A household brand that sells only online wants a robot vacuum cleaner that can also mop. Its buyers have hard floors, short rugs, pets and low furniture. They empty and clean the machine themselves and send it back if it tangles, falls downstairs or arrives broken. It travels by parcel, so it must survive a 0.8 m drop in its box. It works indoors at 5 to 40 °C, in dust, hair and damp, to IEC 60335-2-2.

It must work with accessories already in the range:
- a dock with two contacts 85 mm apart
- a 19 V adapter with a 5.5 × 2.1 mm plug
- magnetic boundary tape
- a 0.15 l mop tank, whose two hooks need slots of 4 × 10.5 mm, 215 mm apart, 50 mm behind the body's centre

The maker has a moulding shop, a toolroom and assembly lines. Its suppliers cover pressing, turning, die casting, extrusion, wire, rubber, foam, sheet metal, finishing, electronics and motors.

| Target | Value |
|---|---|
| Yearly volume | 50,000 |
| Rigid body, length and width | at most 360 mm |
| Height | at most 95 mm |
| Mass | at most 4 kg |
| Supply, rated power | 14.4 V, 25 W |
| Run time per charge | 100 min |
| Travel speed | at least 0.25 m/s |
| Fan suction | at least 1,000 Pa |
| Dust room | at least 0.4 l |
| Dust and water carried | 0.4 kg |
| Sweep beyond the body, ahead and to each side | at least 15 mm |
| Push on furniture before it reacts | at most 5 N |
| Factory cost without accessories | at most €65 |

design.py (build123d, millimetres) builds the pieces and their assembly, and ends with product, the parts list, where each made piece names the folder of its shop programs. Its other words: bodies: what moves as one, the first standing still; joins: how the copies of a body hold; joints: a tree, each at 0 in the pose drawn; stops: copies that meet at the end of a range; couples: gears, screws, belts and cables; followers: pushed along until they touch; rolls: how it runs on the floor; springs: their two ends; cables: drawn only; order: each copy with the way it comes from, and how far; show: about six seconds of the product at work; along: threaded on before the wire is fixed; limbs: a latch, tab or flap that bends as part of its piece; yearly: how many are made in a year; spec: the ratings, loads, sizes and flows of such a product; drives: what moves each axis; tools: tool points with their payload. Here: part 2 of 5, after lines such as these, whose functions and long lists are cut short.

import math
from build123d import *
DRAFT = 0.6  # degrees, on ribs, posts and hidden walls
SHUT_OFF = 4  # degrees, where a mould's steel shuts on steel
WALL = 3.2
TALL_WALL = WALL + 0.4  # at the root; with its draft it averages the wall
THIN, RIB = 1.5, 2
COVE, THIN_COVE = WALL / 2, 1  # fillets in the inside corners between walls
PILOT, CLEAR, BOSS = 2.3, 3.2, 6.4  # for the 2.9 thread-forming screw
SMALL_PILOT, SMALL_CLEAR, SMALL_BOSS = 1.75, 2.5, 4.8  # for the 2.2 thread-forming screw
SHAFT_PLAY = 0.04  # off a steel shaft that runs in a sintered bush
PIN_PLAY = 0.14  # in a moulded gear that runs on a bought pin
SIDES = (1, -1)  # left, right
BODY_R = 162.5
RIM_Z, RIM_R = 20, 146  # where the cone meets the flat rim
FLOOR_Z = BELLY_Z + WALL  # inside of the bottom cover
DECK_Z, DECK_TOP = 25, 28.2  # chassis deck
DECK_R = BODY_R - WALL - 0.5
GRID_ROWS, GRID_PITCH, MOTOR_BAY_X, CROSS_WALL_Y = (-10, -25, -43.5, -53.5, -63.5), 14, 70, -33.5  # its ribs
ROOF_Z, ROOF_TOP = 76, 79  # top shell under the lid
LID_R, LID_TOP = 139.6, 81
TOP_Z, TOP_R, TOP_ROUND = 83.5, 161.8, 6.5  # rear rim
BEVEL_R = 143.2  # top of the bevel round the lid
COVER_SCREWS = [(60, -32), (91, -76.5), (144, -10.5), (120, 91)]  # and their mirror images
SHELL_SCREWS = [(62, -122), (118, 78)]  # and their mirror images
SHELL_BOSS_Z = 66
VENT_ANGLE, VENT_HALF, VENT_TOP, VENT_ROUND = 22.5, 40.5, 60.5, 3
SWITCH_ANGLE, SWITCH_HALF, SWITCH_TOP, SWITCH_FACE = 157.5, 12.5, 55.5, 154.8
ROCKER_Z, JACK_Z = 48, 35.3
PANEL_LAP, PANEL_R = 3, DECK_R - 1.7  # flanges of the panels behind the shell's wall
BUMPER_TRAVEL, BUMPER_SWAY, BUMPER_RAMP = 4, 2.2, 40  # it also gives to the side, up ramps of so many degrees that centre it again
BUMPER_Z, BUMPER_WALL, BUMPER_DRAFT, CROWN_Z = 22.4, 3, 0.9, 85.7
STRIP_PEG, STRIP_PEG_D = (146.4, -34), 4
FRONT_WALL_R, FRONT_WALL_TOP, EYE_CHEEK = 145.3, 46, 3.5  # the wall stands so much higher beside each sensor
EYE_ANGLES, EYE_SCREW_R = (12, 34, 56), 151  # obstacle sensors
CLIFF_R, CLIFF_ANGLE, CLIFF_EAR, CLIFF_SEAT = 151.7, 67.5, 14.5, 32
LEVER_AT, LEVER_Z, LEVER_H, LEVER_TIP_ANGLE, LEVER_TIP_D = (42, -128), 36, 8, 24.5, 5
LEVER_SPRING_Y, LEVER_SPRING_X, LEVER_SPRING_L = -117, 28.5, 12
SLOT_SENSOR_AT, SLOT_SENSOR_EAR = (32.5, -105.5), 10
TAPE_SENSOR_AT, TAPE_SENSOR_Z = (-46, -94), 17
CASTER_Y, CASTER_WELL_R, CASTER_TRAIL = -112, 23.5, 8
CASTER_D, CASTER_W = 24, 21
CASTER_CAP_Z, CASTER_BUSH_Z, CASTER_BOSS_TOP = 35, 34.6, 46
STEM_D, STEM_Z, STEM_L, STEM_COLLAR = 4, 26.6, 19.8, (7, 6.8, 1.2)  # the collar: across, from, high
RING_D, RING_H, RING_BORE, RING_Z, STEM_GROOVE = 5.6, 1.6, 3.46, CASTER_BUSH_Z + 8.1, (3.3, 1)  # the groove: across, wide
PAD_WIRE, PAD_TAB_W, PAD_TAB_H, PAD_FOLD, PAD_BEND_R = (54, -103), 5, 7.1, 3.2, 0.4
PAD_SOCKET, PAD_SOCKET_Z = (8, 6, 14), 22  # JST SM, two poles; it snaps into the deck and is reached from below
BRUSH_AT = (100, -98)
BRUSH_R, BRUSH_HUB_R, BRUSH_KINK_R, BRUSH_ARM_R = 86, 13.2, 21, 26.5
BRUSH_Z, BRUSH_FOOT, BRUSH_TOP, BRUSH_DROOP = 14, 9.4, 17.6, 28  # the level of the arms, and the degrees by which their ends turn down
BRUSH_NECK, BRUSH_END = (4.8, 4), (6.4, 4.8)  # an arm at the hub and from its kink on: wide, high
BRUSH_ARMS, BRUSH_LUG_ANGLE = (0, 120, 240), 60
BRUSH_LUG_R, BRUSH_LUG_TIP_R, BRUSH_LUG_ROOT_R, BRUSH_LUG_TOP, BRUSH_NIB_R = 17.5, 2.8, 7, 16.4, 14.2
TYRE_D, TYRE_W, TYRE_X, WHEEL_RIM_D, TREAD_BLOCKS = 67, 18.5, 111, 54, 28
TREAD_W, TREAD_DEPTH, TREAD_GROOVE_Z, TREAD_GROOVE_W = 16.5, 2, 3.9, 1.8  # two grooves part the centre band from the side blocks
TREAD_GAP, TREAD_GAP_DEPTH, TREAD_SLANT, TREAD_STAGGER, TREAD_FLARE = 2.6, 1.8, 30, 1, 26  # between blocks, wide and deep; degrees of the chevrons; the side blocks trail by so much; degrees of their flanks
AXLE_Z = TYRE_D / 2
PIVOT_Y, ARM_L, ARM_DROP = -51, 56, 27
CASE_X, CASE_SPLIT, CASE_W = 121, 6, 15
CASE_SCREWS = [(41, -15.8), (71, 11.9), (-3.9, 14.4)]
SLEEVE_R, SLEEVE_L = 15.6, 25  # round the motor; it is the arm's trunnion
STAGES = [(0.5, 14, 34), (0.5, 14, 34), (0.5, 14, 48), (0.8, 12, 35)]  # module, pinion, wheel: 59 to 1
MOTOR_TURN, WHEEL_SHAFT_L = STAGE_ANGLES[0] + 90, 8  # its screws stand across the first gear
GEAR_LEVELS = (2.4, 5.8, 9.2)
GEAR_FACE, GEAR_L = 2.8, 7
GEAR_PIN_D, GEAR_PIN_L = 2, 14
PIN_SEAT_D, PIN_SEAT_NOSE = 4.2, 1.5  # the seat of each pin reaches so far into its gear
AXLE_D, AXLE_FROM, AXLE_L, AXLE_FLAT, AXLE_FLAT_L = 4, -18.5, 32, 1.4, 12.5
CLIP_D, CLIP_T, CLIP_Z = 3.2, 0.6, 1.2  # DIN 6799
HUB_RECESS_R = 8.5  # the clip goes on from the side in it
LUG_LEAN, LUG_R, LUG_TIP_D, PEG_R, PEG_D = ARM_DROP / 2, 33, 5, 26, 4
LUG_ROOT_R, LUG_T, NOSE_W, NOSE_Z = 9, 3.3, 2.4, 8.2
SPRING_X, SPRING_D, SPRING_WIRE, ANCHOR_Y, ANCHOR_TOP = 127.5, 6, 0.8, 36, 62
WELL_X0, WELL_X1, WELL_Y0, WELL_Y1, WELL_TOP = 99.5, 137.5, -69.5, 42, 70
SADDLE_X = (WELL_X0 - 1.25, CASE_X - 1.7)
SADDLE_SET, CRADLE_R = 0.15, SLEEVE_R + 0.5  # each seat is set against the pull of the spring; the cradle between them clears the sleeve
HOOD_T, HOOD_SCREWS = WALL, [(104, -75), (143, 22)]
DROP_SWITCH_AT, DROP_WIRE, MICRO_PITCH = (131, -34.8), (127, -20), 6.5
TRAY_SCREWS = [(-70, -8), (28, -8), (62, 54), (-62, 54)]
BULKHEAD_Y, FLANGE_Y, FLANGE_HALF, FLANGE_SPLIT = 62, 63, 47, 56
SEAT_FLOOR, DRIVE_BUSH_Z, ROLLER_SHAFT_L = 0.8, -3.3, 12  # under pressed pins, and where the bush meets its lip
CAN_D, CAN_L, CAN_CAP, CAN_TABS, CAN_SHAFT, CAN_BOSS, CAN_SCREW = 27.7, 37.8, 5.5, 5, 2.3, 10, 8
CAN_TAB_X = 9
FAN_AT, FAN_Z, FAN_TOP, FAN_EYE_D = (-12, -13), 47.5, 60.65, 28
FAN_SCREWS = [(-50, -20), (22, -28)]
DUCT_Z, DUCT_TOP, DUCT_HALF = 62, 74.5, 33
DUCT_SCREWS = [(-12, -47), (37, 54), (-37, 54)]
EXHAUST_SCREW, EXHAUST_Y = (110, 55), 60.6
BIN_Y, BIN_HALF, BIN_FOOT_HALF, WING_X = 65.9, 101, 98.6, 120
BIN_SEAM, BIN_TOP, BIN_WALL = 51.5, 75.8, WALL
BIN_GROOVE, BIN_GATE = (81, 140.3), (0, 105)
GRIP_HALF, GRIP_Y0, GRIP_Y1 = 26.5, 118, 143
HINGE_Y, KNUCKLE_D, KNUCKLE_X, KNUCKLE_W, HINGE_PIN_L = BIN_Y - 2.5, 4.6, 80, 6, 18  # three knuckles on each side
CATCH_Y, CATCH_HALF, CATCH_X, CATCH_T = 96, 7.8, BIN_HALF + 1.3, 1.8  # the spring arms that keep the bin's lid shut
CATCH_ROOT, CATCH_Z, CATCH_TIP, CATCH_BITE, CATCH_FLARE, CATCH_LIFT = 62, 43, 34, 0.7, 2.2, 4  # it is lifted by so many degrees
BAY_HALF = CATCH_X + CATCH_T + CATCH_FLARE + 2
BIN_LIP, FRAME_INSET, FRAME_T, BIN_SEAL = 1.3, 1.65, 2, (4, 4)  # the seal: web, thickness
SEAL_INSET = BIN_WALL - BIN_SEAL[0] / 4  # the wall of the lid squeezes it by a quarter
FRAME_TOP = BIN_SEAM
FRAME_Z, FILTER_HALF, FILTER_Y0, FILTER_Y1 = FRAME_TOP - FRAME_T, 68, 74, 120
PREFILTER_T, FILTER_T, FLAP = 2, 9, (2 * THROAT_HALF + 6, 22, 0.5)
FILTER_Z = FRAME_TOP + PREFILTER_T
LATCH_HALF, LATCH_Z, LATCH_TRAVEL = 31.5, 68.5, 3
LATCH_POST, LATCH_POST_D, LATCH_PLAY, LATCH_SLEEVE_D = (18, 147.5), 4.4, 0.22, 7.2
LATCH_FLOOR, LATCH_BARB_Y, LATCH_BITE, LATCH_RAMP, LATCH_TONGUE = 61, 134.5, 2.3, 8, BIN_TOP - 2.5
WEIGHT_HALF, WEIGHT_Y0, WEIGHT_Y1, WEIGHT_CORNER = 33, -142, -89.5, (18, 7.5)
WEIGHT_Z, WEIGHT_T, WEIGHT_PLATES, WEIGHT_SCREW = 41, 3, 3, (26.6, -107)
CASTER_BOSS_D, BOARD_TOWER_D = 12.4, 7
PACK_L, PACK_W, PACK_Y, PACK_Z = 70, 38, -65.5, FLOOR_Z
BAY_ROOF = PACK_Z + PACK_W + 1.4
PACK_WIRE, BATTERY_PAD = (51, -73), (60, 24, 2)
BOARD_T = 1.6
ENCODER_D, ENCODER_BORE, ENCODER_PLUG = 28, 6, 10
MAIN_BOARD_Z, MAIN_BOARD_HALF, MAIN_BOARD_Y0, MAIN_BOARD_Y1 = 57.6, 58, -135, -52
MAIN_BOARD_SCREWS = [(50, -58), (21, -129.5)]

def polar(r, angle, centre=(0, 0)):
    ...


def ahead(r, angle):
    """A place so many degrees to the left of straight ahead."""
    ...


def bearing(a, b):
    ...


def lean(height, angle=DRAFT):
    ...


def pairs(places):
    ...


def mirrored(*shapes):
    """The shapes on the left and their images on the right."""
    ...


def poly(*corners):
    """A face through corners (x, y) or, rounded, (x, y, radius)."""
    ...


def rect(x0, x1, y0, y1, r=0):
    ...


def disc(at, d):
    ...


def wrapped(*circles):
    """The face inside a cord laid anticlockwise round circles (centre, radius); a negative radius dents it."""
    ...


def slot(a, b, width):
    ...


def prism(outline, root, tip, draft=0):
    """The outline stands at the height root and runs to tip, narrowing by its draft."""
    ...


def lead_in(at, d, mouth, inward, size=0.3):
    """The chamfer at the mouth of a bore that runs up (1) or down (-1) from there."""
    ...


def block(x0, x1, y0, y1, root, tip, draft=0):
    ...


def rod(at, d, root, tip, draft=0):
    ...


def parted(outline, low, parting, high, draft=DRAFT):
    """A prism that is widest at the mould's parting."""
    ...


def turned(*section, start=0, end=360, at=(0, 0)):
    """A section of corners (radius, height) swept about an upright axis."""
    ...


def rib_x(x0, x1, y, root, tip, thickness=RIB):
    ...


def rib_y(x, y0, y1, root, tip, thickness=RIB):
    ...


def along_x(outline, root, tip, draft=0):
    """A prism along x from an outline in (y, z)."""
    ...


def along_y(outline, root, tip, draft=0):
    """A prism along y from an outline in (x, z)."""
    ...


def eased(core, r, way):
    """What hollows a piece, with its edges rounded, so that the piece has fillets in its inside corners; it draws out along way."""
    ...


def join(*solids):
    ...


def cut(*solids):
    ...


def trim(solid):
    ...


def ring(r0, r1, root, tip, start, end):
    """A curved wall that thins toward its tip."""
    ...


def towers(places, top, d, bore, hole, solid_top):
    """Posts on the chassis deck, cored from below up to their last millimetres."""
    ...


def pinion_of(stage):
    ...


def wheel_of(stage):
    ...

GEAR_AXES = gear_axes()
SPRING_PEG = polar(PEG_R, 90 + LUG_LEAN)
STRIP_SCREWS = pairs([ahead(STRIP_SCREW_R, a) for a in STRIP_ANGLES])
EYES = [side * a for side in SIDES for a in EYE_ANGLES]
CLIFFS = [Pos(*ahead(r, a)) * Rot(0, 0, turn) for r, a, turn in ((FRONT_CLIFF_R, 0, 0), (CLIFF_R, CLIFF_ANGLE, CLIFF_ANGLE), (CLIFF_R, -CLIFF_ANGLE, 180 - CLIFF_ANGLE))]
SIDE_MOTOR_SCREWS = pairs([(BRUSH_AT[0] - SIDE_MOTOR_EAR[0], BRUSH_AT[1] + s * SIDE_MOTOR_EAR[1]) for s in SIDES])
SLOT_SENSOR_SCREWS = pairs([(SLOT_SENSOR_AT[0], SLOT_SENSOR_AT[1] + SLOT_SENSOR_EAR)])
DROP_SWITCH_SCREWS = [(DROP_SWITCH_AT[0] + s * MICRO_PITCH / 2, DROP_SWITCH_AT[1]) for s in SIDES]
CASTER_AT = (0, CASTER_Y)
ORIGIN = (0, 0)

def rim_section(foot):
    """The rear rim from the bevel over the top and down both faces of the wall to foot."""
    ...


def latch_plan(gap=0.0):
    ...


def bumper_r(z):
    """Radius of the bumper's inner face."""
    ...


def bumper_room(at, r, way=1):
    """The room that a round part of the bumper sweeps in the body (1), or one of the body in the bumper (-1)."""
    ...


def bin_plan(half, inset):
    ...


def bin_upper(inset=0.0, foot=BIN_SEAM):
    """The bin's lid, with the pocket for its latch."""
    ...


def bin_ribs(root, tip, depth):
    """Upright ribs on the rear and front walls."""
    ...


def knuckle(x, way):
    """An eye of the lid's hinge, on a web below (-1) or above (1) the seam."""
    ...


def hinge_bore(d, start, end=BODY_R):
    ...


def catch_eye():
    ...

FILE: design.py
def make_bin_lid():
    foot, outer, knee = BIN_SEAM, CATCH_X + CATCH_T, CATCH_Z - 3
    posts, sleeve_top = pairs([LATCH_POST]), TOP_Z - WALL - LATCH_TRAVEL
    with BuildPart() as lid:
        add(bin_upper())
        hollow = bin_upper(BIN_WALL, foot - 1).solid()
        cut(hollow.fillet(COVE, hollow.faces().sort_by(Axis.Z)[-1].edges()))
        wing = turned((160.4, foot), (BODY_R, foot), (BODY_R - lean(BIN_TOP - foot, 1), BIN_TOP), (160.7, BIN_TOP), start=35, end=53)
        join(*mirrored(wing & block(-WING_X, WING_X, 90, 170, foot, BIN_TOP, DRAFT) & block(BIN_HALF - 1.5, 130, 90, 170, 0, 90)))
        join(*(rib & bin_upper(1) for rib in bin_ribs(BIN_TOP - 1, foot + BIN_SEAL[1] + 0.1, 5.6)))
        join(*mirrored(block(44, 45.8, FILTER_Y0, FILTER_Y1, BIN_TOP - 1, FILTER_Z + FILTER_T, DRAFT)))  # hold the filter down
        arm = poly((BIN_HALF - 1, CATCH_ROOT), (CATCH_X - lean(CATCH_ROOT - foot), CATCH_ROOT), (CATCH_X, foot), (CATCH_X + lean(foot - knee), knee), (CATCH_X + CATCH_FLARE, CATCH_TIP), (outer + CATCH_FLARE, CATCH_TIP),
                   (outer, knee), (outer, foot), (outer - lean(CATCH_ROOT + 2 - foot), CATCH_ROOT + 2, 1.5), (BIN_HALF - 1, CATCH_ROOT + 2))
        span = rect(90, 120, CATCH_Y - CATCH_HALF, CATCH_Y + CATCH_HALF)
        catch = along_y(arm, CATCH_Y - CATCH_HALF, CATCH_Y + CATCH_HALF) & (prism(span, foot, 30, DRAFT) + prism(span, foot, 70, SHUT_OFF))
        join(*mirrored(catch - catch_eye(), knuckle(KNUCKLE_X, 1) - hinge_bore(2 + PIN_PLAY, 0)))  # a finger lifts each catch by its flared tip
        join(turned((160.3, LATCH_FLOOR + 1), (BODY_R - lean(LATCH_FLOOR + 1 - foot, 1), LATCH_FLOOR + 1), (BODY_R - lean(LATCH_Z - LATCH_TRAVEL - foot, 1), LATCH_Z - LATCH_TRAVEL), (160.4, LATCH_Z - LATCH_TRAVEL), start=77.5, end=102.5))
        cut(along_y(rect(-DUCT_HALF + 2, DUCT_HALF - 2, DUCT_Z + 1.6, DUCT_TOP - 1.6, 1), BIN_Y - 1, BIN_Y + 4))  # air outlet
        join(*(rod(at, LATCH_SLEEVE_D, LATCH_FLOOR + BIN_WALL, sleeve_top, DRAFT) for at in posts))  # long guides of the latch, inside its springs
        cut(*(rod(at, LATCH_POST_D + LATCH_PLAY, LATCH_FLOOR, sleeve_top, -0.5) for at in posts))
    return lid.part


def make_bin_latch():
    tongue, crest = LATCH_TONGUE, ROOF_Z + LATCH_BITE
    with BuildPart() as latch:
        add(turned((LID_R + 0.3, tongue), *rim_section(LATCH_Z), (LID_R + 2.3, LID_TOP - 1), (LID_R + 2.1, tongue), start=70, end=110))
        room = turned((LID_R + 1, tongue), (LID_R + 1.2, LID_TOP - 0.5), (BEVEL_R, TOP_Z - 1), (TOP_R - 1, TOP_Z - 1, TOP_ROUND), (TOP_R - 0.9, LATCH_Z), (150, LATCH_Z), start=70, end=110)
        join(*(room - prism(latch_plan(-1.7), LATCH_Z - 1, TOP_Z, DRAFT)).solids())
        trim(prism(latch_plan(), LATCH_Z, TOP_Z + 1, DRAFT))
        barb = poly((LATCH_BARB_Y - LATCH_RAMP, tongue), (LID_R + 1.5, tongue), (LID_R + 1.5, BIN_TOP), (LATCH_BARB_Y, BIN_TOP), (LATCH_BARB_Y, crest), (LATCH_BARB_Y - 0.8, crest), (LATCH_BARB_Y - LATCH_RAMP, BIN_TOP - 0.3))
        join(along_x(barb, -10, 10) & block(-10, 10, 120, 150, tongue, TOP_Z, DRAFT))  # catches in the top shell
        join(*(rod(at, LATCH_POST_D, LATCH_FLOOR, TOP_Z - 1, -0.5) for at in pairs([LATCH_POST])))
        cut(*(rod(at, SMALL_PILOT, LATCH_FLOOR, LATCH_FLOOR + 9, DRAFT) for at in pairs([LATCH_POST])))
    return latch.part


def frame_plan(inset):
    return (disc(ORIGIN, 2 * (BODY_R - inset)) & bin_plan(BIN_HALF, inset)) - [disc(at, 6.8 + 2 * inset) for at in pairs([BIN_GROOVE])]


def make_bin_seal():
    """Closed-cell foam round the rim of the filter frame. It seals in the lid and keeps the frame there, until a finger pulls it out with about 25 N."""
    web, thickness = BIN_SEAL
    with BuildPart() as foam:
        with BuildSketch():
            add(frame_plan(SEAL_INSET))
            add(frame_plan(SEAL_INSET + web), mode=Mode.SUBTRACT)
        extrude(amount=thickness)
    return foam.part


def make_filter_frame():
    top = FRAME_TOP
    with BuildPart() as frame:
        with BuildSketch(Plane.XY.offset(FRAME_Z)):
            add(frame_plan(FRAME_INSET))
            with Locations((0, (FILTER_Y0 + FILTER_Y1) / 2)):
                with GridLocations(19, 21.5, 7, 2):
                    RectangleRounded(17, 19.5, 1, mode=Mode.SUBTRACT)
        extrude(amount=FRAME_T)
        join(prism(rect(-FILTER_HALF - 1.8, FILTER_HALF + 1.8, FILTER_Y0 - 1.8, FILTER_Y1 + 1.8, 2.8), top, top + 9, DRAFT)
             - prism(rect(-FILTER_HALF, FILTER_HALF, FILTER_Y0, FILTER_Y1, 1), top, top + 9, -DRAFT))
        with BuildSketch(Plane.XY.offset(top)):  # the rim that backs the seal
            add(frame_plan(SEAL_INSET + BIN_SEAL[0]))
            add(frame_plan(SEAL_INSET + BIN_SEAL[0] + THIN), mode=Mode.SUBTRACT)
        extrude(amount=BIN_SEAL[1] - 1)
        deck = frame.faces().filter_by_position(Axis.Z, top - 0.01, top + 0.01).sort_by(SortBy.AREA)[-1]
        fillet(deck.edges(), 0.8)
        join(block(-12, 12, GRIP_Y1 - 1, GRIP_Y1 + 1, FRAME_Z, FRAME_Z - 9, DRAFT))  # pull tab
    return frame.part


def make_prefilter():
    with BuildPart() as foam:
        with BuildSketch():
            RectangleRounded(2 * FILTER_HALF, FILTER_Y1 - FILTER_Y0, 2)
        extrude(amount=PREFILTER_T)
    return foam.part


def make_hepa_filter():
    pleats, half = 26, FILTER_HALF - 2
    folds = [(-half + half * k / pleats, 0.8 if k % 2 else FILTER_T - 1.6) for k in range(2 * pleats + 1)]
    with BuildPart() as cartridge:
        with BuildSketch():
            RectangleRounded(2 * FILTER_HALF, FILTER_Y1 - FILTER_Y0, 2)
            Rectangle(2 * half - 0.4, FILTER_Y1 - FILTER_Y0 - 4, mode=Mode.SUBTRACT)
        extrude(amount=FILTER_T)
        join(along_y(poly(*folds, *((x, z + 1.2) for x, z in folds[::-1])), (FILTER_Y0 - FILTER_Y1) / 2 + 1, (FILTER_Y1 - FILTER_Y0) / 2 - 1))
    return cartridge.part


def make_inlet_flap():
    with BuildPart() as flap:
        with BuildSketch():
            RectangleRounded(*FLAP[:2], 2)
        extrude(amount=FLAP[2])
    return flap.part


# ---- Chassis

def well_outline(grow=0.0):
    rear = WELL_Y1 + min(grow, WALL)  # the exhaust duct passes behind it
    return poly((WELL_X0 - grow, WELL_Y0 - grow), (129 + 0.4 * grow, WELL_Y0 - grow), (WELL_X1 + grow, -46 + 0.1 * grow), (WELL_X1 + grow, rear), (WELL_X0 - grow, rear))


def saddle_r(x):
    """Radius of the seat that takes the gear case's sleeve at x."""
    return SLEEVE_R - lean(CASE_X - x) + 0.2


def saddle_y(x):
    """Middle of that seat. The spring draws the sleeve rearward in the outer one and forward in the inner one, and so the wheel runs straight."""
    return PIVOT_Y + (SADDLE_SET if x < WELL_X0 else -SADDLE_SET)


def pack_outline(gap):
    return rect(-PACK_L / 2 - gap, PACK_L / 2 + gap, PACK_Y - PACK_W / 2 - gap, PACK_Y + PACK_W / 2 + gap, 2 + gap)


def cliff_screws():
    return [tuple((place * Pos(CLIFF_EAR, 0)).position)[:2] for place in CLIFFS]


def side_motor_plan(gap=0.0):
    """The gear box of a side brush, about its output."""
    return wrapped((ORIGIN, 8 + gap), ((-21, 0), 16 + gap))


def cove(wall, room):
    """The fillet round the root of a wall that stands on the deck, as far as there is room."""
    footing = rod(ORIGIN, 4 * DECK_R, DECK_TOP - 1, DECK_TOP) + wall
    root = footing.edges().filter_by_position(Axis.Z, DECK_TOP - 0.1, DECK_TOP + 0.1).sort_by(SortBy.LENGTH)[:-1]
    return footing.fillet(COVE, root) & prism(room, DECK_TOP, DECK_TOP + 2 * COVE)

def make_chassis():
    middle, pivot, rim = (DECK_Z + DECK_TOP) / 2, (PIVOT_Y, AXLE_Z), DECK_R - 0.8
    with BuildPart() as chassis:
        with BuildSketch(Plane.XY.offset(DECK_Z)) as deck:
            Circle(DECK_R)
            add(rect(-170, 170, -170, 0.3), mode=Mode.SUBTRACT)
            add(disc((0, 3), 314) & rect(-170, 170, -170, 0.3))
            add(rect(0, BIN_FOOT_HALF + 0.4, BULKHEAD_Y + 2.5, 170), mode=Mode.SUBTRACT)
            add(rect(-BIN_FOOT_HALF - 0.4, 0, BULKHEAD_Y + 2.5, 170), mode=Mode.SUBTRACT)
            add(poly((-91, -4), (74.5, -4), (74.5, -22), (WELL_X0 - TALL_WALL - 0.1, -22), (WELL_X0 - TALL_WALL - 0.1, 48), (FLANGE_HALF + 0.5, 48), (FLANGE_HALF + 0.5, 70), (-FLANGE_HALF - 0.5, 70), (-FLANGE_HALF - 0.5, 48), (-91, 48)), mode=Mode.SUBTRACT)
            add(mirrored(well_outline() - rect(123, 140, 28, 50), rect(MOTOR_BAY_X, WELL_X0 + 1, PIVOT_Y - 14.8, PIVOT_Y + 14.8), disc(BRUSH_AT, 14.4)), mode=Mode.SUBTRACT)
            add([disc(PACK_WIRE, 13), disc((-PAD_WIRE[0], PAD_WIRE[1]), 7), Pos(*PAD_WIRE) * Rectangle(PAD_SOCKET[0] + 0.2, PAD_SOCKET[1] + 0.2, mode=Mode.PRIVATE)], mode=Mode.SUBTRACT)
            add([slot((x, y - 16), (x, y + BUMPER_TRAVEL - 1.4), SMALL_BOSS + 2 * BUMPER_SWAY + 0.6) for x, y in STRIP_SCREWS], mode=Mode.SUBTRACT)
            add([bumper_room(at, STRIP_PEG_D / 2) for at in pairs([STRIP_PEG])], mode=Mode.SUBTRACT)
            add([place * rect(-11.2, 11.2, *((-8, 3.4) if k < 2 else (-3.4, 8))) for k, place in enumerate(CLIFFS)], mode=Mode.SUBTRACT)
            add(Rot(0, 0, SWITCH_ANGLE) * rect(SWITCH_FACE - 2.2, 170, -SWITCH_HALF - 0.3, SWITCH_HALF + 0.3), mode=Mode.SUBTRACT)
        extrude(amount=DECK_TOP - DECK_Z)
        taken = [rect(-BIN_HALF - 1.5, BIN_HALF + 1.5, BULKHEAD_Y + 1, 170), *mirrored(rect(WELL_X0 - 6, WELL_X0 + 1, PIVOT_Y - 16.5, PIVOT_Y + 16.5), Pos(*BRUSH_AT) * side_motor_plan(0.6))]
        room = (offset(deck.sketch_local, -0.3, mode=Mode.PRIVATE) & disc(ORIGIN, 2 * PANEL_R - 2)) - taken  # for fillets, clear of the panels, the bin's rails, the arms and the brush drives
        # front wall with gaps for levers and side drives, and the skirt under it
        spans = [(-107, -73), (-61.5, -49.5), (-40, -29.5), (-130.5, -118.5), (-150.5, -140)]
        front_walls = [ring(FRONT_WALL_R + 1.7 - WALL, FRONT_WALL_R + 1.7, DECK_TOP, FRONT_WALL_TOP + EYE_CHEEK, a, b) for a, b in spans]
        join(*front_walls)
        cut(*(Rot(0, 0, a) * block(-7.6, 7.6, -EYE_SCREW_R, 10 - EYE_SCREW_R, FRONT_WALL_TOP, FRONT_WALL_TOP + EYE_CHEEK + 1, -DRAFT) for a in EYES))  # the notches aim the sensors
        join(*(ring(FRONT_WALL_R, FRONT_WALL_R + 1.7, DECK_Z, RIM_Z + 1, a, b) for a, b in [(-127.5, -52.5), (-36, -16.5), (-163.5, -144)]))
        # stops on both sides of the front cliff sensor, on which the bumper's wall lands at the end of its travel
        stop = rect(CLIFF_EAR - WALL / 2, CLIFF_EAR + WALL / 2, -BODY_R, -FRONT_WALL_R) & disc((0, BUMPER_TRAVEL), 2 * bumper_r(middle))
        join(*mirrored(parted(stop, DECK_Z, middle, CLIFF_SEAT, BUMPER_DRAFT)))
        # wheel wells, and the cradles with the saddles of the arms
        well = prism(well_outline(TALL_WALL), DECK_TOP, WELL_TOP, DRAFT) - prism(well_outline(), DECK_TOP, WELL_TOP, -DRAFT)
        inboard, outboard = SADDLE_X
        cradle = parted(rect(inboard - 1.25, outboard + 1.25, WELL_Y0 - 1, PIVOT_Y + 19.4), 12, middle, AXLE_Z) & along_x(disc(pivot, 37.6) + rect(WELL_Y0 - 2, PIVOT_Y + 20, DECK_Z, 40), 90, 125)
        cradle -= block(WELL_X0 + 0.2, outboard - 1.25, WELL_Y0 - 2, PIVOT_Y, DECK_TOP, AXLE_Z + 1, -DRAFT)  # cored down to the deck along the front wall
        join(*mirrored(well, cradle, block(CASE_X + 1.8, CASE_X + 3.8, WELL_Y0 - 1, PIVOT_Y - 13.6, DECK_Z, 42, DRAFT)))
        cut(*mirrored(*(along_x(disc((saddle_y(x), AXLE_Z), 2 * saddle_r(x)), x - 2.7, x + 1.5) for x in SADDLE_X), along_x(disc(pivot, 2 * CRADLE_R), WELL_X0 + 0.2, outboard - 1.25),
                      block(WELL_X0 - 4, WELL_X0 + 0.1, saddle_y(inboard) - saddle_r(inboard) - 0.1, saddle_y(inboard) + saddle_r(inboard) + 0.1, AXLE_Z, WELL_TOP + 1, -DRAFT)))
        join(*mirrored(prism(poly((WELL_X0 - 2.8, -30), (WELL_X0 - 0.2, -30), (WELL_X0 - 0.2, WELL_Y1 + 0.2), (116, WELL_Y1 + 0.2), (116, WELL_Y1 + 2.8), (WELL_X0 - 2.8, WELL_Y1 + 2.8)), DECK_Z, FLOOR_Z + 0.3, DRAFT)))
        # bin bay
        side_x, step_y, end_y, thick = BIN_HALF + 0.5, CATCH_Y - CATCH_HALF - 0.7, 104.5, TALL_WALL  # it widens for the catches of the bin's lid
        bay = prism(poly((FLANGE_HALF + 0.5, BULKHEAD_Y), (side_x + thick, BULKHEAD_Y), (side_x + thick, step_y - thick), (BAY_HALF + thick, step_y - thick), (BAY_HALF + thick, end_y - WALL), (WING_X + 3, end_y - WALL), (WING_X + 3, end_y), (BAY_HALF, end_y),
                         (BAY_HALF, step_y), (side_x, step_y), (side_x, BULKHEAD_Y + 2.5), (FLANGE_HALF + 0.5, BULKHEAD_Y + 2.5)), DECK_TOP, BIN_TOP, DRAFT)
        join(*mirrored(bay & rod(ORIGIN, 2 * DECK_R - 2, DECK_TOP, BIN_TOP, DRAFT), ring(rim - TALL_WALL, rim, DECK_TOP, BIN_TOP, 39.2, 41.2)))
        cut(*mirrored(block(KNUCKLE_X - 1.5 * KNUCKLE_W - 1, KNUCKLE_X + 1.5 * KNUCKLE_W + 2, BULKHEAD_Y - 1, BULKHEAD_Y + 4, BIN_SEAM - KNUCKLE_D / 2 - 1, BIN_TOP + 1, -DRAFT)))  # for the hinge of the bin's lid
        join(*(ring(rim - TALL_WALL, rim, DECK_TOP, BIN_TOP - 1, a, b) for a, b in ((139, 151), (164, 178.5), (1.5, 6))))
        join(*(Rot(0, 0, angle + s * math.degrees(math.asin((half + 1.8) / PANEL_R))) * block(152, PANEL_R - 0.1, -0.8, 0.8, DECK_TOP, 38, DRAFT)
               for angle, half in ((VENT_ANGLE, VENT_HALF - 2), (SWITCH_ANGLE, SWITCH_HALF)) for s in SIDES))  # behind the panels
        # battery bay and caster cap, with the seats of the counterweight and the slot sensors
        foot, (x, y) = FLOOR_Z + 0.3, SLOT_SENSOR_AT
        below = prism(pack_outline(3.9), DECK_Z, foot, DRAFT) - prism(pack_outline(0.8), DECK_Z, foot, -DRAFT)
        join(*below.cut(block(-15, 15, CASTER_Y, PACK_Y, 0, DECK_Z), block(0, PACK_WIRE[0], PACK_WIRE[1] - 6.5, PACK_WIRE[1] + 8, 0, DECK_Z, DRAFT)).solids())  # open for the caster and the pack's socket
        pack_bay = prism(pack_outline(3.9), DECK_TOP, BAY_ROOF + WALL, DRAFT)
        join(pack_bay, cove(pack_bay, room), rod(CASTER_AT, 2 * CASTER_WELL_R + 5.4, DECK_TOP, CASTER_CAP_Z + WALL, DRAFT), rod(CASTER_AT, CASTER_BOSS_D, CASTER_CAP_Z, CASTER_BOSS_TOP, DRAFT))
        join(rib_y(0, CASTER_Y - CASTER_WELL_R, WEIGHT_Y1 - 1, CASTER_CAP_Z + 3, WEIGHT_Z), *(rod(at, BOSS, DECK_TOP, WEIGHT_Z, DRAFT) for at in pairs([WEIGHT_SCREW])))
        join(*mirrored(block(CASTER_WELL_R - 1, x + 4.2, y - 8, y + 4, DECK_TOP, DECK_TOP + 2.6) - block(x - 2.6, x + 2.6, y - 5.6, y + 5, DECK_TOP, DECK_TOP + 3)))
        cut(*(eased(hollow, COVE, (0, 0, -1)) for hollow in (prism(pack_outline(0.8), DECK_Z - 1, BAY_ROOF, DRAFT), rod(CASTER_AT, 2 * CASTER_WELL_R - 0.6, DECK_Z - 1, CASTER_CAP_Z, DRAFT))))
        cut(rod(CASTER_AT, 7.95, CASTER_CAP_Z - 1, CASTER_BUSH_Z + 8), lead_in(CASTER_AT, 7.95, CASTER_CAP_Z, 1), rod(CASTER_AT, STEM_D + 0.6, CASTER_CAP_Z, CASTER_BOSS_TOP))  # the shoulder backs the bush
        cut(rod(CASTER_AT, RING_D + 1.1, CASTER_CAP_Z, RING_Z + RING_H + 0.1))  # the ring spreads in it
        # stiffening ribs under the deck, and the fork that clocks the tape sensor
        first, second, third, fourth, fifth = GRID_ROWS
        inner, outer, (x, y) = GRID_PITCH * 3, MOTOR_BAY_X - RIB, TAPE_SENSOR_AT
        join(rib_x(2 - WELL_X0, outer + RIB / 2, first, DECK_Z, foot), rib_x(2 - WELL_X0, WELL_X0 - 2, second, DECK_Z, foot), rib_y(-outer - GRID_PITCH, CROSS_WALL_Y, first, DECK_Z, foot),
             *(rib_y(k * GRID_PITCH, third - 0.5, first, DECK_Z, foot) for k in range(-3, 4)), rib_x(-inner, inner, CROSS_WALL_Y, DECK_Z, foot))
        join(*mirrored(*(rib_x(PACK_L / 2 + 1.5, outer, y, DECK_Z, foot) for y in (third, fourth, fifth)), rib_y(inner + GRID_PITCH, fifth, third, DECK_Z, foot), rib_y(inner + GRID_PITCH, second, first, DECK_Z, foot),
                       rib_y(outer, fifth - RIB / 2, first, DECK_Z, foot), rib_x(outer, WELL_X0 - 4, CROSS_WALL_Y, DECK_Z, foot)))
        join(rib_y(x + 5.5, y - 5.8, y + 5.8, DECK_Z, TAPE_SENSOR_Z - 2) - block(x, x + 10, y - 4.1, y + 4.1, 0, TAPE_SENSOR_Z))
        # the cross wall that ties the wheel wells together and props the roof, with a gap for the fan and notches for leads
        wall = [(x, DECK_TOP) for x in (1 - WELL_X0, WELL_X0 - 1)]
        half = [(WELL_X0 - 1, WELL_TOP - 0.2), (WELL_X0 - 3.8, WELL_TOP - 0.2), (WELL_X0 - 4, BIN_TOP), (86, BIN_TOP), (85.5, 60), (76.5, 60), (76, BIN_TOP), (52, BIN_TOP), (50, 38)]
        join(along_y(poly(*wall, *half, *((-x, z) for x, z in half[::-1])), CROSS_WALL_Y - WALL, CROSS_WALL_Y + WALL) & rib_x(-WELL_X0, WELL_X0, CROSS_WALL_Y, DECK_TOP, BIN_TOP + 1, TALL_WALL))
        join(rib_y(FAN_SCREWS[1][0], CROSS_WALL_Y, FAN_SCREWS[1][1] - 2.2, DECK_TOP, 37, TALL_WALL))  # ties a tower of the fan to it
        # walls that brace the rear corners, the baffle in the exhaust, and gussets of the wells and the bulkhead
        braces = [rib_x(-128, -side_x - 1, BULKHEAD_Y + 1, DECK_TOP, BIN_TOP, TALL_WALL), rib_x(-DECK_R, -side_x - 1, 78, DECK_TOP, SHELL_BOSS_Z, TALL_WALL)]
        join(*(brace & rod(ORIGIN, 2 * PANEL_R - 1, DECK_TOP, BIN_TOP, DRAFT) for brace in braces), rib_y(128, 52, 70, DECK_TOP, BIN_TOP, TALL_WALL), rib_x(side_x + 1, 132, 78, DECK_TOP, SHELL_BOSS_Z, TALL_WALL))
        join(*(rib_y(side * (side_x + 1), WELL_Y1 + 1.5, BULKHEAD_Y + 1.2, DECK_TOP, top, WALL) for side, top in zip(SIDES, (FAN_Z - 1.5, JACK_Z - 1))))  # tie the bay to the wells, under the exhaust and the socket's leads
        gussets = mirrored(*(rib_x(WELL_X1 + 1.5, x, y, DECK_TOP, WELL_TOP - 1, WALL) for x, y in ((149, -39.5), (151, -22), (153, -4), (156, 9))))
        join(*gussets, rib_x(-151.5, -WELL_X1 - 1.5, 37, DECK_TOP, WELL_TOP - 1, WALL), *(rib_y(x, 48.5, BULKHEAD_Y + 1, DECK_TOP, 46) for x in (-88, -76, 76, 88)))
        for walls in ([rib_x(1 - WELL_X0, WELL_X0 - 1, CROSS_WALL_Y, DECK_TOP, BIN_TOP, TALL_WALL)], mirrored(well), mirrored(bay), front_walls, gussets, braces):
            join(*(cove(wall, room) for wall in walls))
        # towers and bosses
        towers(pairs(SHELL_SCREWS), SHELL_BOSS_Z, 11.8, 8, CLEAR, 2.4)
        towers(pairs(HOOD_SCREWS), WELL_TOP, 7.6, 4.2, PILOT, 10)
        towers(pairs(MAIN_BOARD_SCREWS), MAIN_BOARD_Z, BOARD_TOWER_D, 3.8, PILOT, 10)
        towers([*FAN_SCREWS, EXHAUST_SCREW], FAN_Z, 7, 3.8, PILOT, 10)
        towers([ahead(EYE_SCREW_R, a) for a in EYES], FRONT_WALL_TOP, 5.4, 2.6, SMALL_PILOT, 7)
        anchors = pairs([(SPRING_X, ANCHOR_Y)])
        join(*(rod(at, 4.3, ANCHOR_TOP - 6.4, ANCHOR_TOP, DRAFT) for at in anchors), *(rod(at, 8, DECK_TOP, ANCHOR_TOP - 6.4, DRAFT) for at in anchors))  # the springs' loops go over these
        join(*(rib_y(x, y + 2.6, WELL_Y1 + 1.5, DECK_TOP, ANCHOR_TOP - 7, WALL) for x, y in anchors))  # ties each to the rear wall of its well
        cut(*(rod(at, 4.2, DECK_Z - 1, ANCHOR_TOP - 10, DRAFT) for at in anchors))
        levers, lever_foot, cover_screws = pairs([LEVER_AT]), LEVER_Z - LEVER_H / 2, pairs(COVER_SCREWS)
        under = [*TRAY_SCREWS, *SIDE_MOTOR_SCREWS]
        join(*mirrored(prism(slot((WELL_X1 + TALL_WALL, COVER_SCREWS[2][1]), COVER_SCREWS[2], BOSS - 0.2), DECK_TOP, 35, DRAFT)))  # ties a boss to its well
        join(*(rod(at, BOSS, DECK_TOP, 35, DRAFT) for at in cover_screws), *(rod(at, BOSS, DECK_Z, 19, DRAFT) for at in under),
             rod(DUCT_SCREWS[0], BOSS, BAY_ROOF + 1, DUCT_Z, DRAFT), rod(TAPE_SENSOR_AT, SMALL_BOSS, DECK_Z, TAPE_SENSOR_Z, DRAFT),
             *(rod(at, SMALL_BOSS, DECK_TOP, CLIFF_SEAT, DRAFT) for at in cliff_screws()), *(rod(at, SMALL_BOSS, DECK_Z, 21.5, DRAFT) for at in SLOT_SENSOR_SCREWS),
             *(rod(at, 7.6, DECK_TOP, lever_foot - 0.1, DRAFT) for at in levers), *(rod(at, 5, DECK_TOP, lever_foot + LEVER_H + 0.2) for at in levers))
        seat = poly((LEVER_SPRING_X - 2, -4.2), (LEVER_SPRING_X + 4, -4.2), (LEVER_SPRING_X + 4, -2.5), (LEVER_SPRING_X, -2.5), (LEVER_SPRING_X, 2.5), (LEVER_SPRING_X + 4, 2.5), (LEVER_SPRING_X + 4, 4.2), (LEVER_SPRING_X - 2, 4.2))
        join(*mirrored(prism(seat.moved(Pos(0, LEVER_SPRING_Y)), DECK_TOP, LEVER_Z + 3.5, DRAFT)))
        cut(*(rod(at, PILOT, FLOOR_Z, 36) for at in [*cover_screws, *under]), *(rod(at, SMALL_PILOT + 0.1, ANCHOR_TOP, ANCHOR_TOP - 11, DRAFT) for at in anchors), *(rod(at, PILOT, lever_foot + LEVER_H + 0.2, DECK_Z, DRAFT) for at in levers), rod(DUCT_SCREWS[0], PILOT, DUCT_Z, BAY_ROOF + 2, DRAFT),
            *(rod(at, SMALL_PILOT, 15, 33) for at in [*cliff_screws(), *SLOT_SENSOR_SCREWS, TAPE_SENSOR_AT]), *(rod(at, PILOT, WEIGHT_Z, DECK_TOP, DRAFT) for at in pairs([WEIGHT_SCREW])))
    return chassis.part


def weight_corners():
    (across, along), x = WEIGHT_CORNER, WEIGHT_HALF
    half = [(x - across, WEIGHT_Y0, 3), (x, WEIGHT_Y0 + along, 3), (x, WEIGHT_Y1, 3)]
    return [*half, *((-x, y, r) for x, y, r in half[::-1])]


def weight_holes():
    return [(CASTER_AT, CASTER_BOSS_D + 0.6), *((at, BOARD_TOWER_D + 0.5) for at in pairs(MAIN_BOARD_SCREWS[1:])), *((at, CLEAR) for at in pairs([WEIGHT_SCREW]))]


def make_counterweight():
    with BuildPart() as plate:
        with BuildSketch():
            add(poly(*weight_corners()))
            add([disc(at, d) for at, d in weight_holes()], mode=Mode.SUBTRACT)
        extrude(amount=WEIGHT_T)
    return plate.part


def make_left_hood():
    top, pivot = WELL_TOP + HOOD_T, (PIVOT_Y, AXLE_Z)
    stop_y = polar(LUG_R, 90 + LUG_LEAN - ARM_DROP, pivot)[0] + LUG_TIP_D / 2
    with BuildPart() as hood:
        with BuildSketch(Plane.XY.offset(WELL_TOP)):
            add(well_outline(2.8))
            add([disc(at, 9) for at in HOOD_SCREWS])
            add([*(disc(at, CLEAR) for at in HOOD_SCREWS), disc(DROP_WIRE, 7)], mode=Mode.SUBTRACT)
        extrude(amount=top - WELL_TOP)
        for x in SADDLE_X:  # upper halves of the arm's bearings
            half = saddle_r(SADDLE_X[0]) + 0.15 if x < WELL_X0 else 18.2
            join(block(x - 1.25, x + 1.25, saddle_y(x) - half, saddle_y(x) + half, WELL_TOP, AXLE_Z + 5, DRAFT) - along_x(disc((saddle_y(x), AXLE_Z), 2 * saddle_r(x)), x - 2, x + 2))
        join(block(SADDLE_X[0], SADDLE_X[1], PIVOT_Y - 1, PIVOT_Y + 1, WELL_TOP, 54, DRAFT))
        join(block(131.4, 134.8, PIVOT_Y + GEAR_AXES[3][0] - 5, PIVOT_Y + GEAR_AXES[3][0] + 5, WELL_TOP, AXLE_Z + GEAR_AXES[3][1] + 13.1 + THIN - 0.04, DRAFT))  # carries the robot on the gear case
        join(block(SADDLE_X[1], CASE_X + LUG_T - 0.1, stop_y, stop_y + 7, WELL_TOP, 61, DRAFT))  # meets the lug at full drop
        join(*(rod(at, 4.2, top, top + 1.8, DRAFT) for at in DROP_SWITCH_SCREWS))
        cut(*(rod(at, 1.5, WELL_TOP, top + 2) for at in DROP_SWITCH_SCREWS))
        hatch = (SPRING_X, 0), (SPRING_X, ANCHOR_Y)  # the spring is pulled onto its anchor through it, once the hood holds the arm; the roof closes it
        join(prism(slot(*hatch, 12), top, ROOF_Z - 0.2))
        cut(prism(slot(*hatch, 8.4), WELL_TOP, ROOF_Z, -DRAFT))
    return hood.part


def make_right_hood():
    with BuildPart() as hood:
        add(mirror(make_left_hood(), about=Plane.YZ, mode=Mode.PRIVATE))
    return hood.part


# ---- Wheel modules

def case_outline(grow=0.0):
    """The room round the gear train, arched so that it clears the bottom cover when the wheel drops."""
    motor, first, _, third, axle = GEAR_AXES
    return wrapped((motor, 11 + grow), ((15.5, -14.2), -9 + grow), (axle, 15.2 + grow), (third, 13.1 + grow), (first, 9.6 + grow))


def case_ears(root, tip):
    return [prism(slot(at, polar(2.2, bearing(at, min(GEAR_AXES, key=lambda a: math.dist(a, at))), at), 5.6), root, tip, DRAFT) for at in CASE_SCREWS]


def under_nose():
    """The steel that reaches through the lug to the nose of the spring's peg."""
    half = NOSE_W / 2 + lean(NOSE_Z, SHUT_OFF)
    return Pos(*SPRING_PEG) * block(-7, 0, -half, half, 0, NOSE_Z, SHUT_OFF) - rod(SPRING_PEG, PEG_D, 0, 10, DRAFT)


def make_left_gear_case():
    axle, pins, tip = GEAR_AXES[4], GEAR_AXES[1:4], polar(LUG_R, 90 + LUG_LEAN)
    with BuildPart() as case:
        join(prism(case_outline(THIN), 0, CASE_SPLIT, DRAFT), rod(ORIGIN, 35, 0, THIN), *case_ears(0, CASE_SPLIT))
        join(prism(wrapped((ORIGIN, LUG_ROOT_R), (tip, LUG_TIP_D / 2)), 0, LUG_T), rod(tip, LUG_TIP_D - 0.1, 1, 6.6, DRAFT), rod(SPRING_PEG, PEG_D, 0, 10, DRAFT))  # lug, switch finger and spring peg
        nose = Pos(*SPRING_PEG) * rect(-PEG_D / 2 - 1.6, 0, -NOSE_W / 2, NOSE_W / 2)  # keeps the spring's loop on the peg; the lug is open under it
        cut(under_nose())
        join(prism(nose, NOSE_Z, 10))
        cut(eased(prism(case_outline(), THIN, CASE_SPLIT + 1, -DRAFT), 0.5, (0, 0, 1)))
        join(rod(ORIGIN, 2 * SLEEVE_R, 0, -SLEEVE_L, DRAFT) - rod(ORIGIN, CAN_D + 0.2, 0, -SLEEVE_L, -DRAFT), rod(axle, 11.6, 0, -4.6, DRAFT))
        seats = [(at, level + PIN_SEAT_NOSE - 0.1) for at, level in zip(pins, (GEAR_LEVELS[0], GEAR_LEVELS[1], GEAR_LEVELS[0]))]
        join(*(rod(at, PIN_SEAT_D, 1, top, DRAFT) for at, top in seats), rod(axle, 8, 1, GEAR_LEVELS[0] - 0.1))
        cut(rod(ORIGIN, CAN_BOSS + 0.1, -1, 3), *(rod(polar(s * CAN_SCREW, MOTOR_TURN), 2.8, -1, 3) for s in SIDES))
        cut(rod(axle, 7.95, -5, -0.6), rod(axle, AXLE_D + 0.6, -1, 3), *(rod(at, GEAR_PIN_D - 0.02, SEAT_FLOOR, CASE_W) for at in pins), *(rod(at, SMALL_PILOT, -1, 7) for at in CASE_SCREWS))
        cut(lead_in(axle, 7.95, -4.6, 1), *(lead_in(at, GEAR_PIN_D - 0.02, top, -1) for at, top in seats))
    return case.part


def cover_room(inset):
    """The gear cover's outside, sloped off over the motor, or what lies inset within it."""
    top = CASE_W - inset
    slope = along_y(poly((-20, 0), (90, 0), (90, top), (6 + inset * 0.2, top), (-20, top - (26 + inset * 0.2) * 0.35)), -80, 30)
    return prism(case_outline(THIN - inset), CASE_SPLIT - inset, CASE_W + 1, DRAFT) & slope & (Rot(0, 0, 50) * slope)


def make_left_gear_cover():
    axle, pins, roof = GEAR_AXES[4], GEAR_AXES[1:4], CASE_W - THIN
    with BuildPart() as cover:
        join(cover_room(0), *case_ears(CASE_SPLIT, CASE_SPLIT + 1.8))
        cut(cover_room(THIN))
        levels = (GEAR_LEVELS[0] + GEAR_L, GEAR_LEVELS[1] + GEAR_L, GEAR_LEVELS[1] + GEAR_L)
        join(*(rod(at, 4.4, roof + 0.5, level + 0.1, DRAFT) for at, level in zip(pins, levels)), rod(axle, 11.2, roof + 0.5, 9.7, DRAFT), rod(axle, 5, roof + 0.5, CASE_W + 0.6, 10))
        join(rod(pins[2], 13, CASE_W, CASE_W + 0.6) - rod(pins[2], 10.6, CASE_W, CASE_W + 0.6))
        join(*(rod(at, 4.4, roof + 0.5, CASE_W + SEAT_FLOOR) for at in pins))
        cut(rod(axle, 7.95, 8, roof + 0.2), *(rod(at, GEAR_PIN_D + 0.06, 8, SEAT_FLOOR + GEAR_PIN_L + 0.1) for at in pins), *(rod(at, SMALL_CLEAR, 0, 9) for at in CASE_SCREWS))
        cut(lead_in(axle, 7.95, 9.7, 1), *(lead_in(at, GEAR_PIN_D + 0.06, level + 0.1, 1) for at, level in zip(pins, levels)))
    return cover.part


def make_right_gear_case():
    with BuildPart() as case:
        add(mirror(make_left_gear_case(), about=Plane.XZ, mode=Mode.PRIVATE))
    return case.part


def make_right_gear_cover():
    with BuildPart() as cover:
        add(mirror(make_left_gear_cover(), about=Plane.XZ, mode=Mode.PRIVATE))
    return cover.part


def make_motor_pinion():
    """It is pressed on to the floor of its bore."""
    face, floor = GEAR_FACE + 0.4, WHEEL_SHAFT_L - GEAR_LEVELS[0] + 0.2
    with BuildPart() as pinion:
        with BuildSketch():
            add(pinion_of(STAGES[0]))
        extrude(amount=face)
        join(rod(ORIGIN, 4.8, face, floor + 1.2, DRAFT))
        cut(rod(ORIGIN, CAN_SHAFT - 0.05, 0, floor), lead_in(ORIGIN, CAN_SHAFT - 0.05, 0, 1))
    return pinion.part


def compound_gear(stage, wheel_face, wheel_below):
    """The wheel of one stage and the pinion of the next, loose on a steel pin."""
    step = wheel_face if wheel_below else GEAR_LEVELS[2] - GEAR_LEVELS[0]
    with BuildPart() as part:
        with BuildSketch(Plane.XY.offset(0 if wheel_below else step)):
            add(wheel_of(STAGES[stage]))
        extrude(amount=wheel_face)
        with BuildSketch(Plane.XY.offset(step if wheel_below else 0)):
            add(pinion_of(STAGES[stage + 1]))
        extrude(amount=GEAR_L - step if wheel_below else step)
        cut(rod(ORIGIN, GEAR_PIN_D + PIN_PLAY, -1, 12), rod(ORIGIN, PIN_SEAT_D + 0.5, 0, PIN_SEAT_NOSE))
    return part.part


def make_first_gear():
    return compound_gear(0, GEAR_FACE, True)


def make_second_gear():
    return compound_gear(1, GEAR_FACE, True)


def make_third_gear():
    return compound_gear(2, 3.6, False)


def make_axle_gear():
    """It is moulded onto the knurl of the axle."""
    face = 6.2
    with BuildPart() as wheel:
        with BuildSketch():
            add(wheel_of(STAGES[3]))
        extrude(amount=face)
        cut(*(rod(ORIGIN, 21, root, tip, 3) - rod(ORIGIN, 8.4, root, tip, -3) for root, tip in ((0, 2), (face, face - 2))))
        join(rod(ORIGIN, 7.6, face, 7.2))
        cut(rod(ORIGIN, AXLE_D - SHAFT_PLAY, -1, 8))
    return wheel.part


def make_axle():
    r = AXLE_D / 2 - SHAFT_PLAY / 2
    with BuildPart() as axle:
        with BuildSketch(Plane.XZ):
            add(poly((0, 0), (r - 0.3, 0), (r, 0.3), (r, CLIP_Z), (CLIP_D / 2, CLIP_Z), (CLIP_D / 2, CLIP_Z + CLIP_T + 0.05), (r, CLIP_Z + CLIP_T + 0.05), (r, AXLE_L - 0.3), (r - 0.3, AXLE_L), (0, AXLE_L)))
        revolve(axis=Axis.Z)
        cut(block(AXLE_FLAT, 5, -5, 5, -1, AXLE_FLAT_L))
    return axle.part


def make_wheel():
    half, r = TYRE_W / 2, WHEEL_RIM_D / 2
    hub_from, hub_to = AXLE_FROM + CLIP_Z + CLIP_T + 0.05 + CASE_X - TYRE_X, AXLE_FROM + AXLE_FLAT_L + CASE_X - TYRE_X
    with BuildPart() as wheel:
        with BuildSketch(Plane.XZ):
            add(poly((0, hub_from), (HUB_RECESS_R, hub_from), (HUB_RECESS_R + 0.6, -half + 0.4), (r - 0.3, -half + 0.4), (r, 0), (r - 0.3, half - 0.4), (r - 2, half - 0.4), (r - 2.3, -half + 2.4, 1),
                     (HUB_RECESS_R + 2.2, -half + 2.4, 0.8), (HUB_RECESS_R + 1.6, hub_from + 2), (4.4, hub_from + 2, 1), (4.2, hub_to), (0, hub_to)))
        revolve(axis=Axis.Z)
        spoke = block(3.6, r - 1.5, -0.8, 0.8, -half + 1, hub_to - 0.5, DRAFT) - rod(ORIGIN, 2 * HUB_RECESS_R + 2, -half, hub_from + 1)
        join(*(Rot(0, 0, a) * spoke for a in range(30, 360, 60)))
        flanks = wheel.faces().filter_by(GeomType.PLANE).filter_by(lambda face: abs(face.normal_at().Z) < 0.1)
        fillet([edge for edge in flanks.edges() if edge.length > 4 and edge.center().Z < hub_to - 1], 0.6)
        cut(prism(disc(ORIGIN, AXLE_D + 0.14) & rect(-5, AXLE_FLAT + 0.09, -5, 5), hub_to, hub_from, 0.55), lead_in(ORIGIN, AXLE_D + 0.14, hub_to, -1))
    return wheel.part


def tread_gap(*path):
    """The gap between two blocks, along points (round the tyre, across it)."""
    r, sections = TYRE_D / 2, []
    for depth in (-1, TREAD_DEPTH + 0.2):
        half = TREAD_GAP / 2 - depth * math.tan(math.radians(TREAD_FLARE))
        sections.append(Wire.make_polygon([(r - depth, u + s * half, z) for s in SIDES for u, z in path[::s]]))
    return Solid.make_loft(sections, ruled=True)


def make_tyre():
    """A band of chevrons between two rows of slanted side blocks. Its bore is alike on both sides, so that one mould gives the left and the right one."""
    half, r, rim, floor = TYRE_W / 2, TYRE_D / 2, WHEEL_RIM_D / 2, TYRE_D / 2 - TREAD_DEPTH
    mouth, foot, z = TREAD_GROOVE_W / 2, TREAD_GROOVE_W / 2 - 0.35, TREAD_GROOVE_Z
    flank = [(rim - 0.3, half - 0.4), (rim + 0.1, half), (floor - 1.5, half, 4), (r, TREAD_W / 2, 1), (r, z + mouth, 0.4), (floor, z + foot), (floor, z - foot), (r, z - mouth, 0.4)]
    with BuildPart() as tyre:
        with BuildSketch(Plane.XZ):
            add(poly((rim, 0), *flank, *((p[0], -p[1], *p[2:]) for p in flank[::-1])))
        revolve(axis=Axis.Z)
        inner, outer = z - mouth - 0.3, z + mouth + 0.3  # the gaps run square into the grooves, which blunts the corners of the blocks
        wing, edge = lean(inner, TREAD_SLANT) / 2, lean(TREAD_W / 2 - 0.4 - outer, TREAD_SLANT)
        side = [(wing + TREAD_STAGGER, z), (wing + TREAD_STAGGER, outer), (wing + TREAD_STAGGER - edge, TREAD_W / 2 - 0.4), (wing + TREAD_STAGGER - edge, half + 0.5)]
        paths = [[(wing, -z), (wing, -inner), (-wing, 0), (wing, inner), (wing, z)], *([(u, s * v) for u, v in side] for s in SIDES)]
        gaps = [tread_gap(*path) - rod(ORIGIN, TYRE_D - 2 * TREAD_GAP_DEPTH, -TYRE_W, TYRE_W) for path in paths]
        cut(*(Rot(0, 0, k * 360 / TREAD_BLOCKS) * gap for k in range(TREAD_BLOCKS) for gap in gaps))
    return tyre.part


def coil(outer, wire, length):
    with BuildPart() as spring:
        with BuildSketch():
            Circle(outer / 2)
            Circle(outer / 2 - wire, mode=Mode.SUBTRACT)
        extrude(amount=length)
    return spring.part


def spring_ends():
    """Where the loops of the suspension spring bear, in (y, z): before the lug's peg and behind the chassis' anchor."""
    z = AXLE_Z + SPRING_PEG[1]
    return (PIVOT_Y + SPRING_PEG[0] - PEG_D / 2, z), (ANCHOR_Y + 2.1, z)


def make_suspension_spring():
    return coil(SPRING_D, SPRING_WIRE, math.dist(*spring_ends()))


def make_encoder_board():
    with BuildPart() as board:
        with BuildSketch():
            Circle(ENCODER_D / 2)
            Circle(ENCODER_BORE / 2, mode=Mode.SUBTRACT)
            with Locations((CAN_TAB_X, 0), (-CAN_TAB_X, 0)):
                Circle(1.5, mode=Mode.SUBTRACT)
        extrude(amount=BOARD_T)
    return board.part

# ---- Caster

def caster_bowl(inset):
    r, foot = CASTER_WELL_R - 1.3 - inset, 7.6 + inset
    return turned((0, foot), (16 - inset * 0.4, foot, 6 - inset), (r - 0.3, 15 + inset * 0.4, 6 - inset), (r, 28 + inset), (0, 28 + inset))


def caster_pocket(grow):
    plan = rect(-11.2 - grow, 11.2 + grow, CASTER_TRAIL - 13 - grow, 30, 4 + grow) & disc(ORIGIN, 41.6 + 2 * grow)
    return prism(plan, 5, CASTER_D + 1 + grow, DRAFT)


def make_caster_fork():
    axle_z = CASTER_D / 2
    with BuildPart() as fork:
        add(caster_bowl(0))
        cut(caster_bowl(1.6) - caster_pocket(1.6) - block(-17.5, 17.5, CASTER_TRAIL - 2.6, 25, 0, axle_z + 2.6, DRAFT))
        join(rod(ORIGIN, 8, CASTER_D + 2, STEM_Z + STEM_COLLAR[1], DRAFT))
        cut(eased(caster_pocket(0), THIN_COVE, (0, 0, -1)), rod(ORIGIN, STEM_D - 0.1, STEM_Z - 0.3, CASTER_BUSH_Z))
        cut(block(-11.1, 11.1, CASTER_TRAIL + 6, 30, 5, 15, DRAFT))  # blunts the pocket's rear edge
        throat = poly((-1.6, 5), (1.6, 5), (0.85, axle_z - 1.6), (0.85, axle_z), (-0.85, axle_z), (-0.85, axle_z - 1.6)).moved(Pos(CASTER_TRAIL, 0))
        cut(along_x(throat, -15.2, 15.2), along_x(disc((CASTER_TRAIL, axle_z), 2.06), -15.2, 15.2))  # the pin snaps in
        cut(*(block(x - 0.55, x + 0.55, -CASTER_WELL_R, -6.5, 0, 14) - caster_bowl(0.4) for x in (-6, 0, 6)))  # grooves down its nose
    return fork.part


def make_caster_roller():
    r, half = CASTER_D / 2, CASTER_W / 2
    with BuildPart() as roller:
        with BuildSketch(Plane.XZ):
            with BuildLine():
                ThreePointArc((r - 2.4, -half), (r, 0), (r - 2.4, half))
                Polyline((r - 2.4, half), (r - 3.4, half), (r - 3.55, 1), (2.9, 1), (2.7, half), (1.2, half), (1.1, 0), (1.2, -half), (2.7, -half), (2.9, -1), (r - 3.55, -1), (r - 3.4, -half), (r - 2.4, -half))
            make_face()
        revolve(axis=Axis.Z)
    return roller.part


def stem_groove():
    middle = RING_Z + RING_H / 2 - STEM_Z
    return middle - STEM_GROOVE[1] / 2, middle + STEM_GROOVE[1] / 2


def make_caster_stem():
    r, (across, collar, high) = STEM_D / 2 - SHAFT_PLAY / 2, STEM_COLLAR
    neck, (low, top) = STEM_GROOVE[0] / 2, stem_groove()
    with BuildPart() as stem:
        with BuildSketch(Plane.XZ):
            add(poly((0, 0), (r - 0.3, 0), (r, 0.3), (r, collar), (across / 2, collar), (across / 2, collar + high), (r, collar + high), (r, low), (neck, low), (neck, top), (r, top),
                     (r, STEM_L - 0.5), (r - 0.5, STEM_L), (0, STEM_L)))
        revolve(axis=Axis.Z)
    return stem.part


def make_caster_ring():
    """A split ring, shut in above the bush. Its ridge snaps into the stem's groove; a pull of about 25 N frees the caster for cleaning."""
    mouth = RING_BORE / 2 + 0.6
    with BuildPart() as ring:
        with BuildSketch(Plane.XZ):
            add(poly((mouth, 0), (RING_D / 2, 0), (RING_D / 2, RING_H), (mouth, RING_H), (RING_BORE / 2, RING_H / 2 + 0.2), (RING_BORE / 2, RING_H / 2 - 0.2)))
        revolve(axis=Axis.Z)
        cut(block(0, RING_D, -0.5, 0.5, 0, RING_H))
    return ring.part


# ---- Side brushes

BRUSH_END_Z = BRUSH_Z - lean(BRUSH_ARM_R - BRUSH_KINK_R, BRUSH_DROOP)
TUFT_ROOT = [(17.5, BRUSH_Z, 3, 2), (BRUSH_KINK_R, BRUSH_Z, 3.8, 2.8), (BRUSH_ARM_R, BRUSH_END_Z, 4, 3)]  # radius, height, width, depth
TUFT_TAIL = [(33, 7.9, 4, 3), (40, 5.4, 4, 2.9), (48, 3.6, 4.2, 2.8), (58, 2.4, 4.8, 2.8), (70, 1.8, 5.8, 2.8), (BRUSH_R, 1.6, 7.6, 2.8)]  # the floor bends it; lifted, it hangs straight on from its arm
WIPER_ROOT = [(BRUSH_HUB_R - 0.6, BRUSH_Z, 2.4, 2), (BRUSH_LUG_R + 0.3, BRUSH_Z, 2.4, 2)]
WIPER_TAIL = [(19.6, 15.2, 3.2, 2.4), (21.4, 17.2, 4.2, 2.8)]


def tuft(rows):
    return Solid.make_loft([Plane((r, 0, z), x_dir=(0, 1, 0), z_dir=(1, 0, 0)) * Wire.make_ellipse(width / 2 + 0.01, depth / 2) for r, z, width, depth in rows], ruled=True)


def make_brush_tuft():
    with BuildPart() as bristles:
        add(tuft(TUFT_ROOT + TUFT_TAIL))
        cut(*(prism(poly((start, y * 0.35), (BRUSH_R + 1, y - 0.25), (BRUSH_R + 1, y + 0.25)), 0, 6) for start, y in ((62, -2), (52, 0), (62, 2))))  # the bristles part toward their tips
    return bristles.part


def make_wiper_tuft():
    """It stands up from the hub's lug and flicks the fluff out of the dish."""
    with BuildPart() as bristles:
        add(tuft(WIPER_ROOT + WIPER_TAIL))
    return bristles.part


def brush_arm():
    """It leaves the hub level, widens, and kinks down at the socket of its tuft."""
    rows = [(BRUSH_HUB_R - 3, BRUSH_Z, *BRUSH_NECK), (BRUSH_HUB_R + 0.5, BRUSH_Z, *BRUSH_NECK), (BRUSH_KINK_R, BRUSH_Z, *BRUSH_END), (BRUSH_ARM_R, BRUSH_END_Z, *BRUSH_END)]
    sections = []
    for r, z, width, height in rows:
        y, flank = width / 2, width / 2 - lean(height / 2, 5)
        sections.append(Wire.make_polygon([(r, s * u, z + s * v) for s in SIDES for u, v in ((flank, -height / 2), (y, 0), (flank, height / 2))]))
    return Solid.make_loft(sections, ruled=True)


def brush_lug():
    """A broad triangle whose underside rounds up toward its tip."""
    plan, foot = wrapped(((4.5, 0), BRUSH_LUG_ROOT_R), ((BRUSH_LUG_R - BRUSH_LUG_TIP_R, 0), BRUSH_LUG_TIP_R)), BRUSH_FOOT + 0.1
    side = turned((6, foot), (13, foot, 8), (BRUSH_LUG_R + 0.6, BRUSH_Z - 1.4), (BRUSH_LUG_R + 0.6, BRUSH_LUG_TOP), (6, BRUSH_LUG_TOP), start=-80, end=80)
    return prism(plan, BRUSH_Z, BRUSH_FOOT, 10).fuse(prism(plan, BRUSH_Z, BRUSH_TOP, 2)) & side


def make_side_brush():
    r, lug = BRUSH_HUB_R, Rot(0, 0, BRUSH_LUG_ANGLE)
    with BuildPart() as hub:
        with BuildSketch(Plane.XZ):
            with BuildLine():
                ThreePointArc((6.6, BRUSH_FOOT), (10.4, 11.2), (r, BRUSH_Z))
                Polyline((r, BRUSH_Z), (r - 0.1, BRUSH_TOP), (6, BRUSH_TOP), (6, 18), (1.6, 18), (1.6, 11.6), (3.5, 11.6), (3.7, 10.6), (5, BRUSH_FOOT), (6.6, BRUSH_FOOT))
            make_face()
        revolve(axis=Axis.Z)
        nib = block(r - 1, BRUSH_NIB_R, -0.6, 0.6, BRUSH_Z, BRUSH_TOP, 1)
        join(*(Rot(0, 0, a) * brush_arm() for a in BRUSH_ARMS), lug * brush_lug(), *(lug * Rot(0, 0, a) * nib for a in BRUSH_ARMS[1:]))
        cut(turned((5, 18), (5.4, 11.3, 1), (9.4, 12.7), (r - 1.9, BRUSH_Z + 0.6), (r - 1.6, 18)), block(-2.6, 2.6, -2.6, 2.6, 13.2, 19))  # cored out round its square drive
        cut(*(Rot(0, 0, a) * tuft(TUFT_ROOT) for a in BRUSH_ARMS), lug * tuft(WIPER_ROOT))
    return hub.part
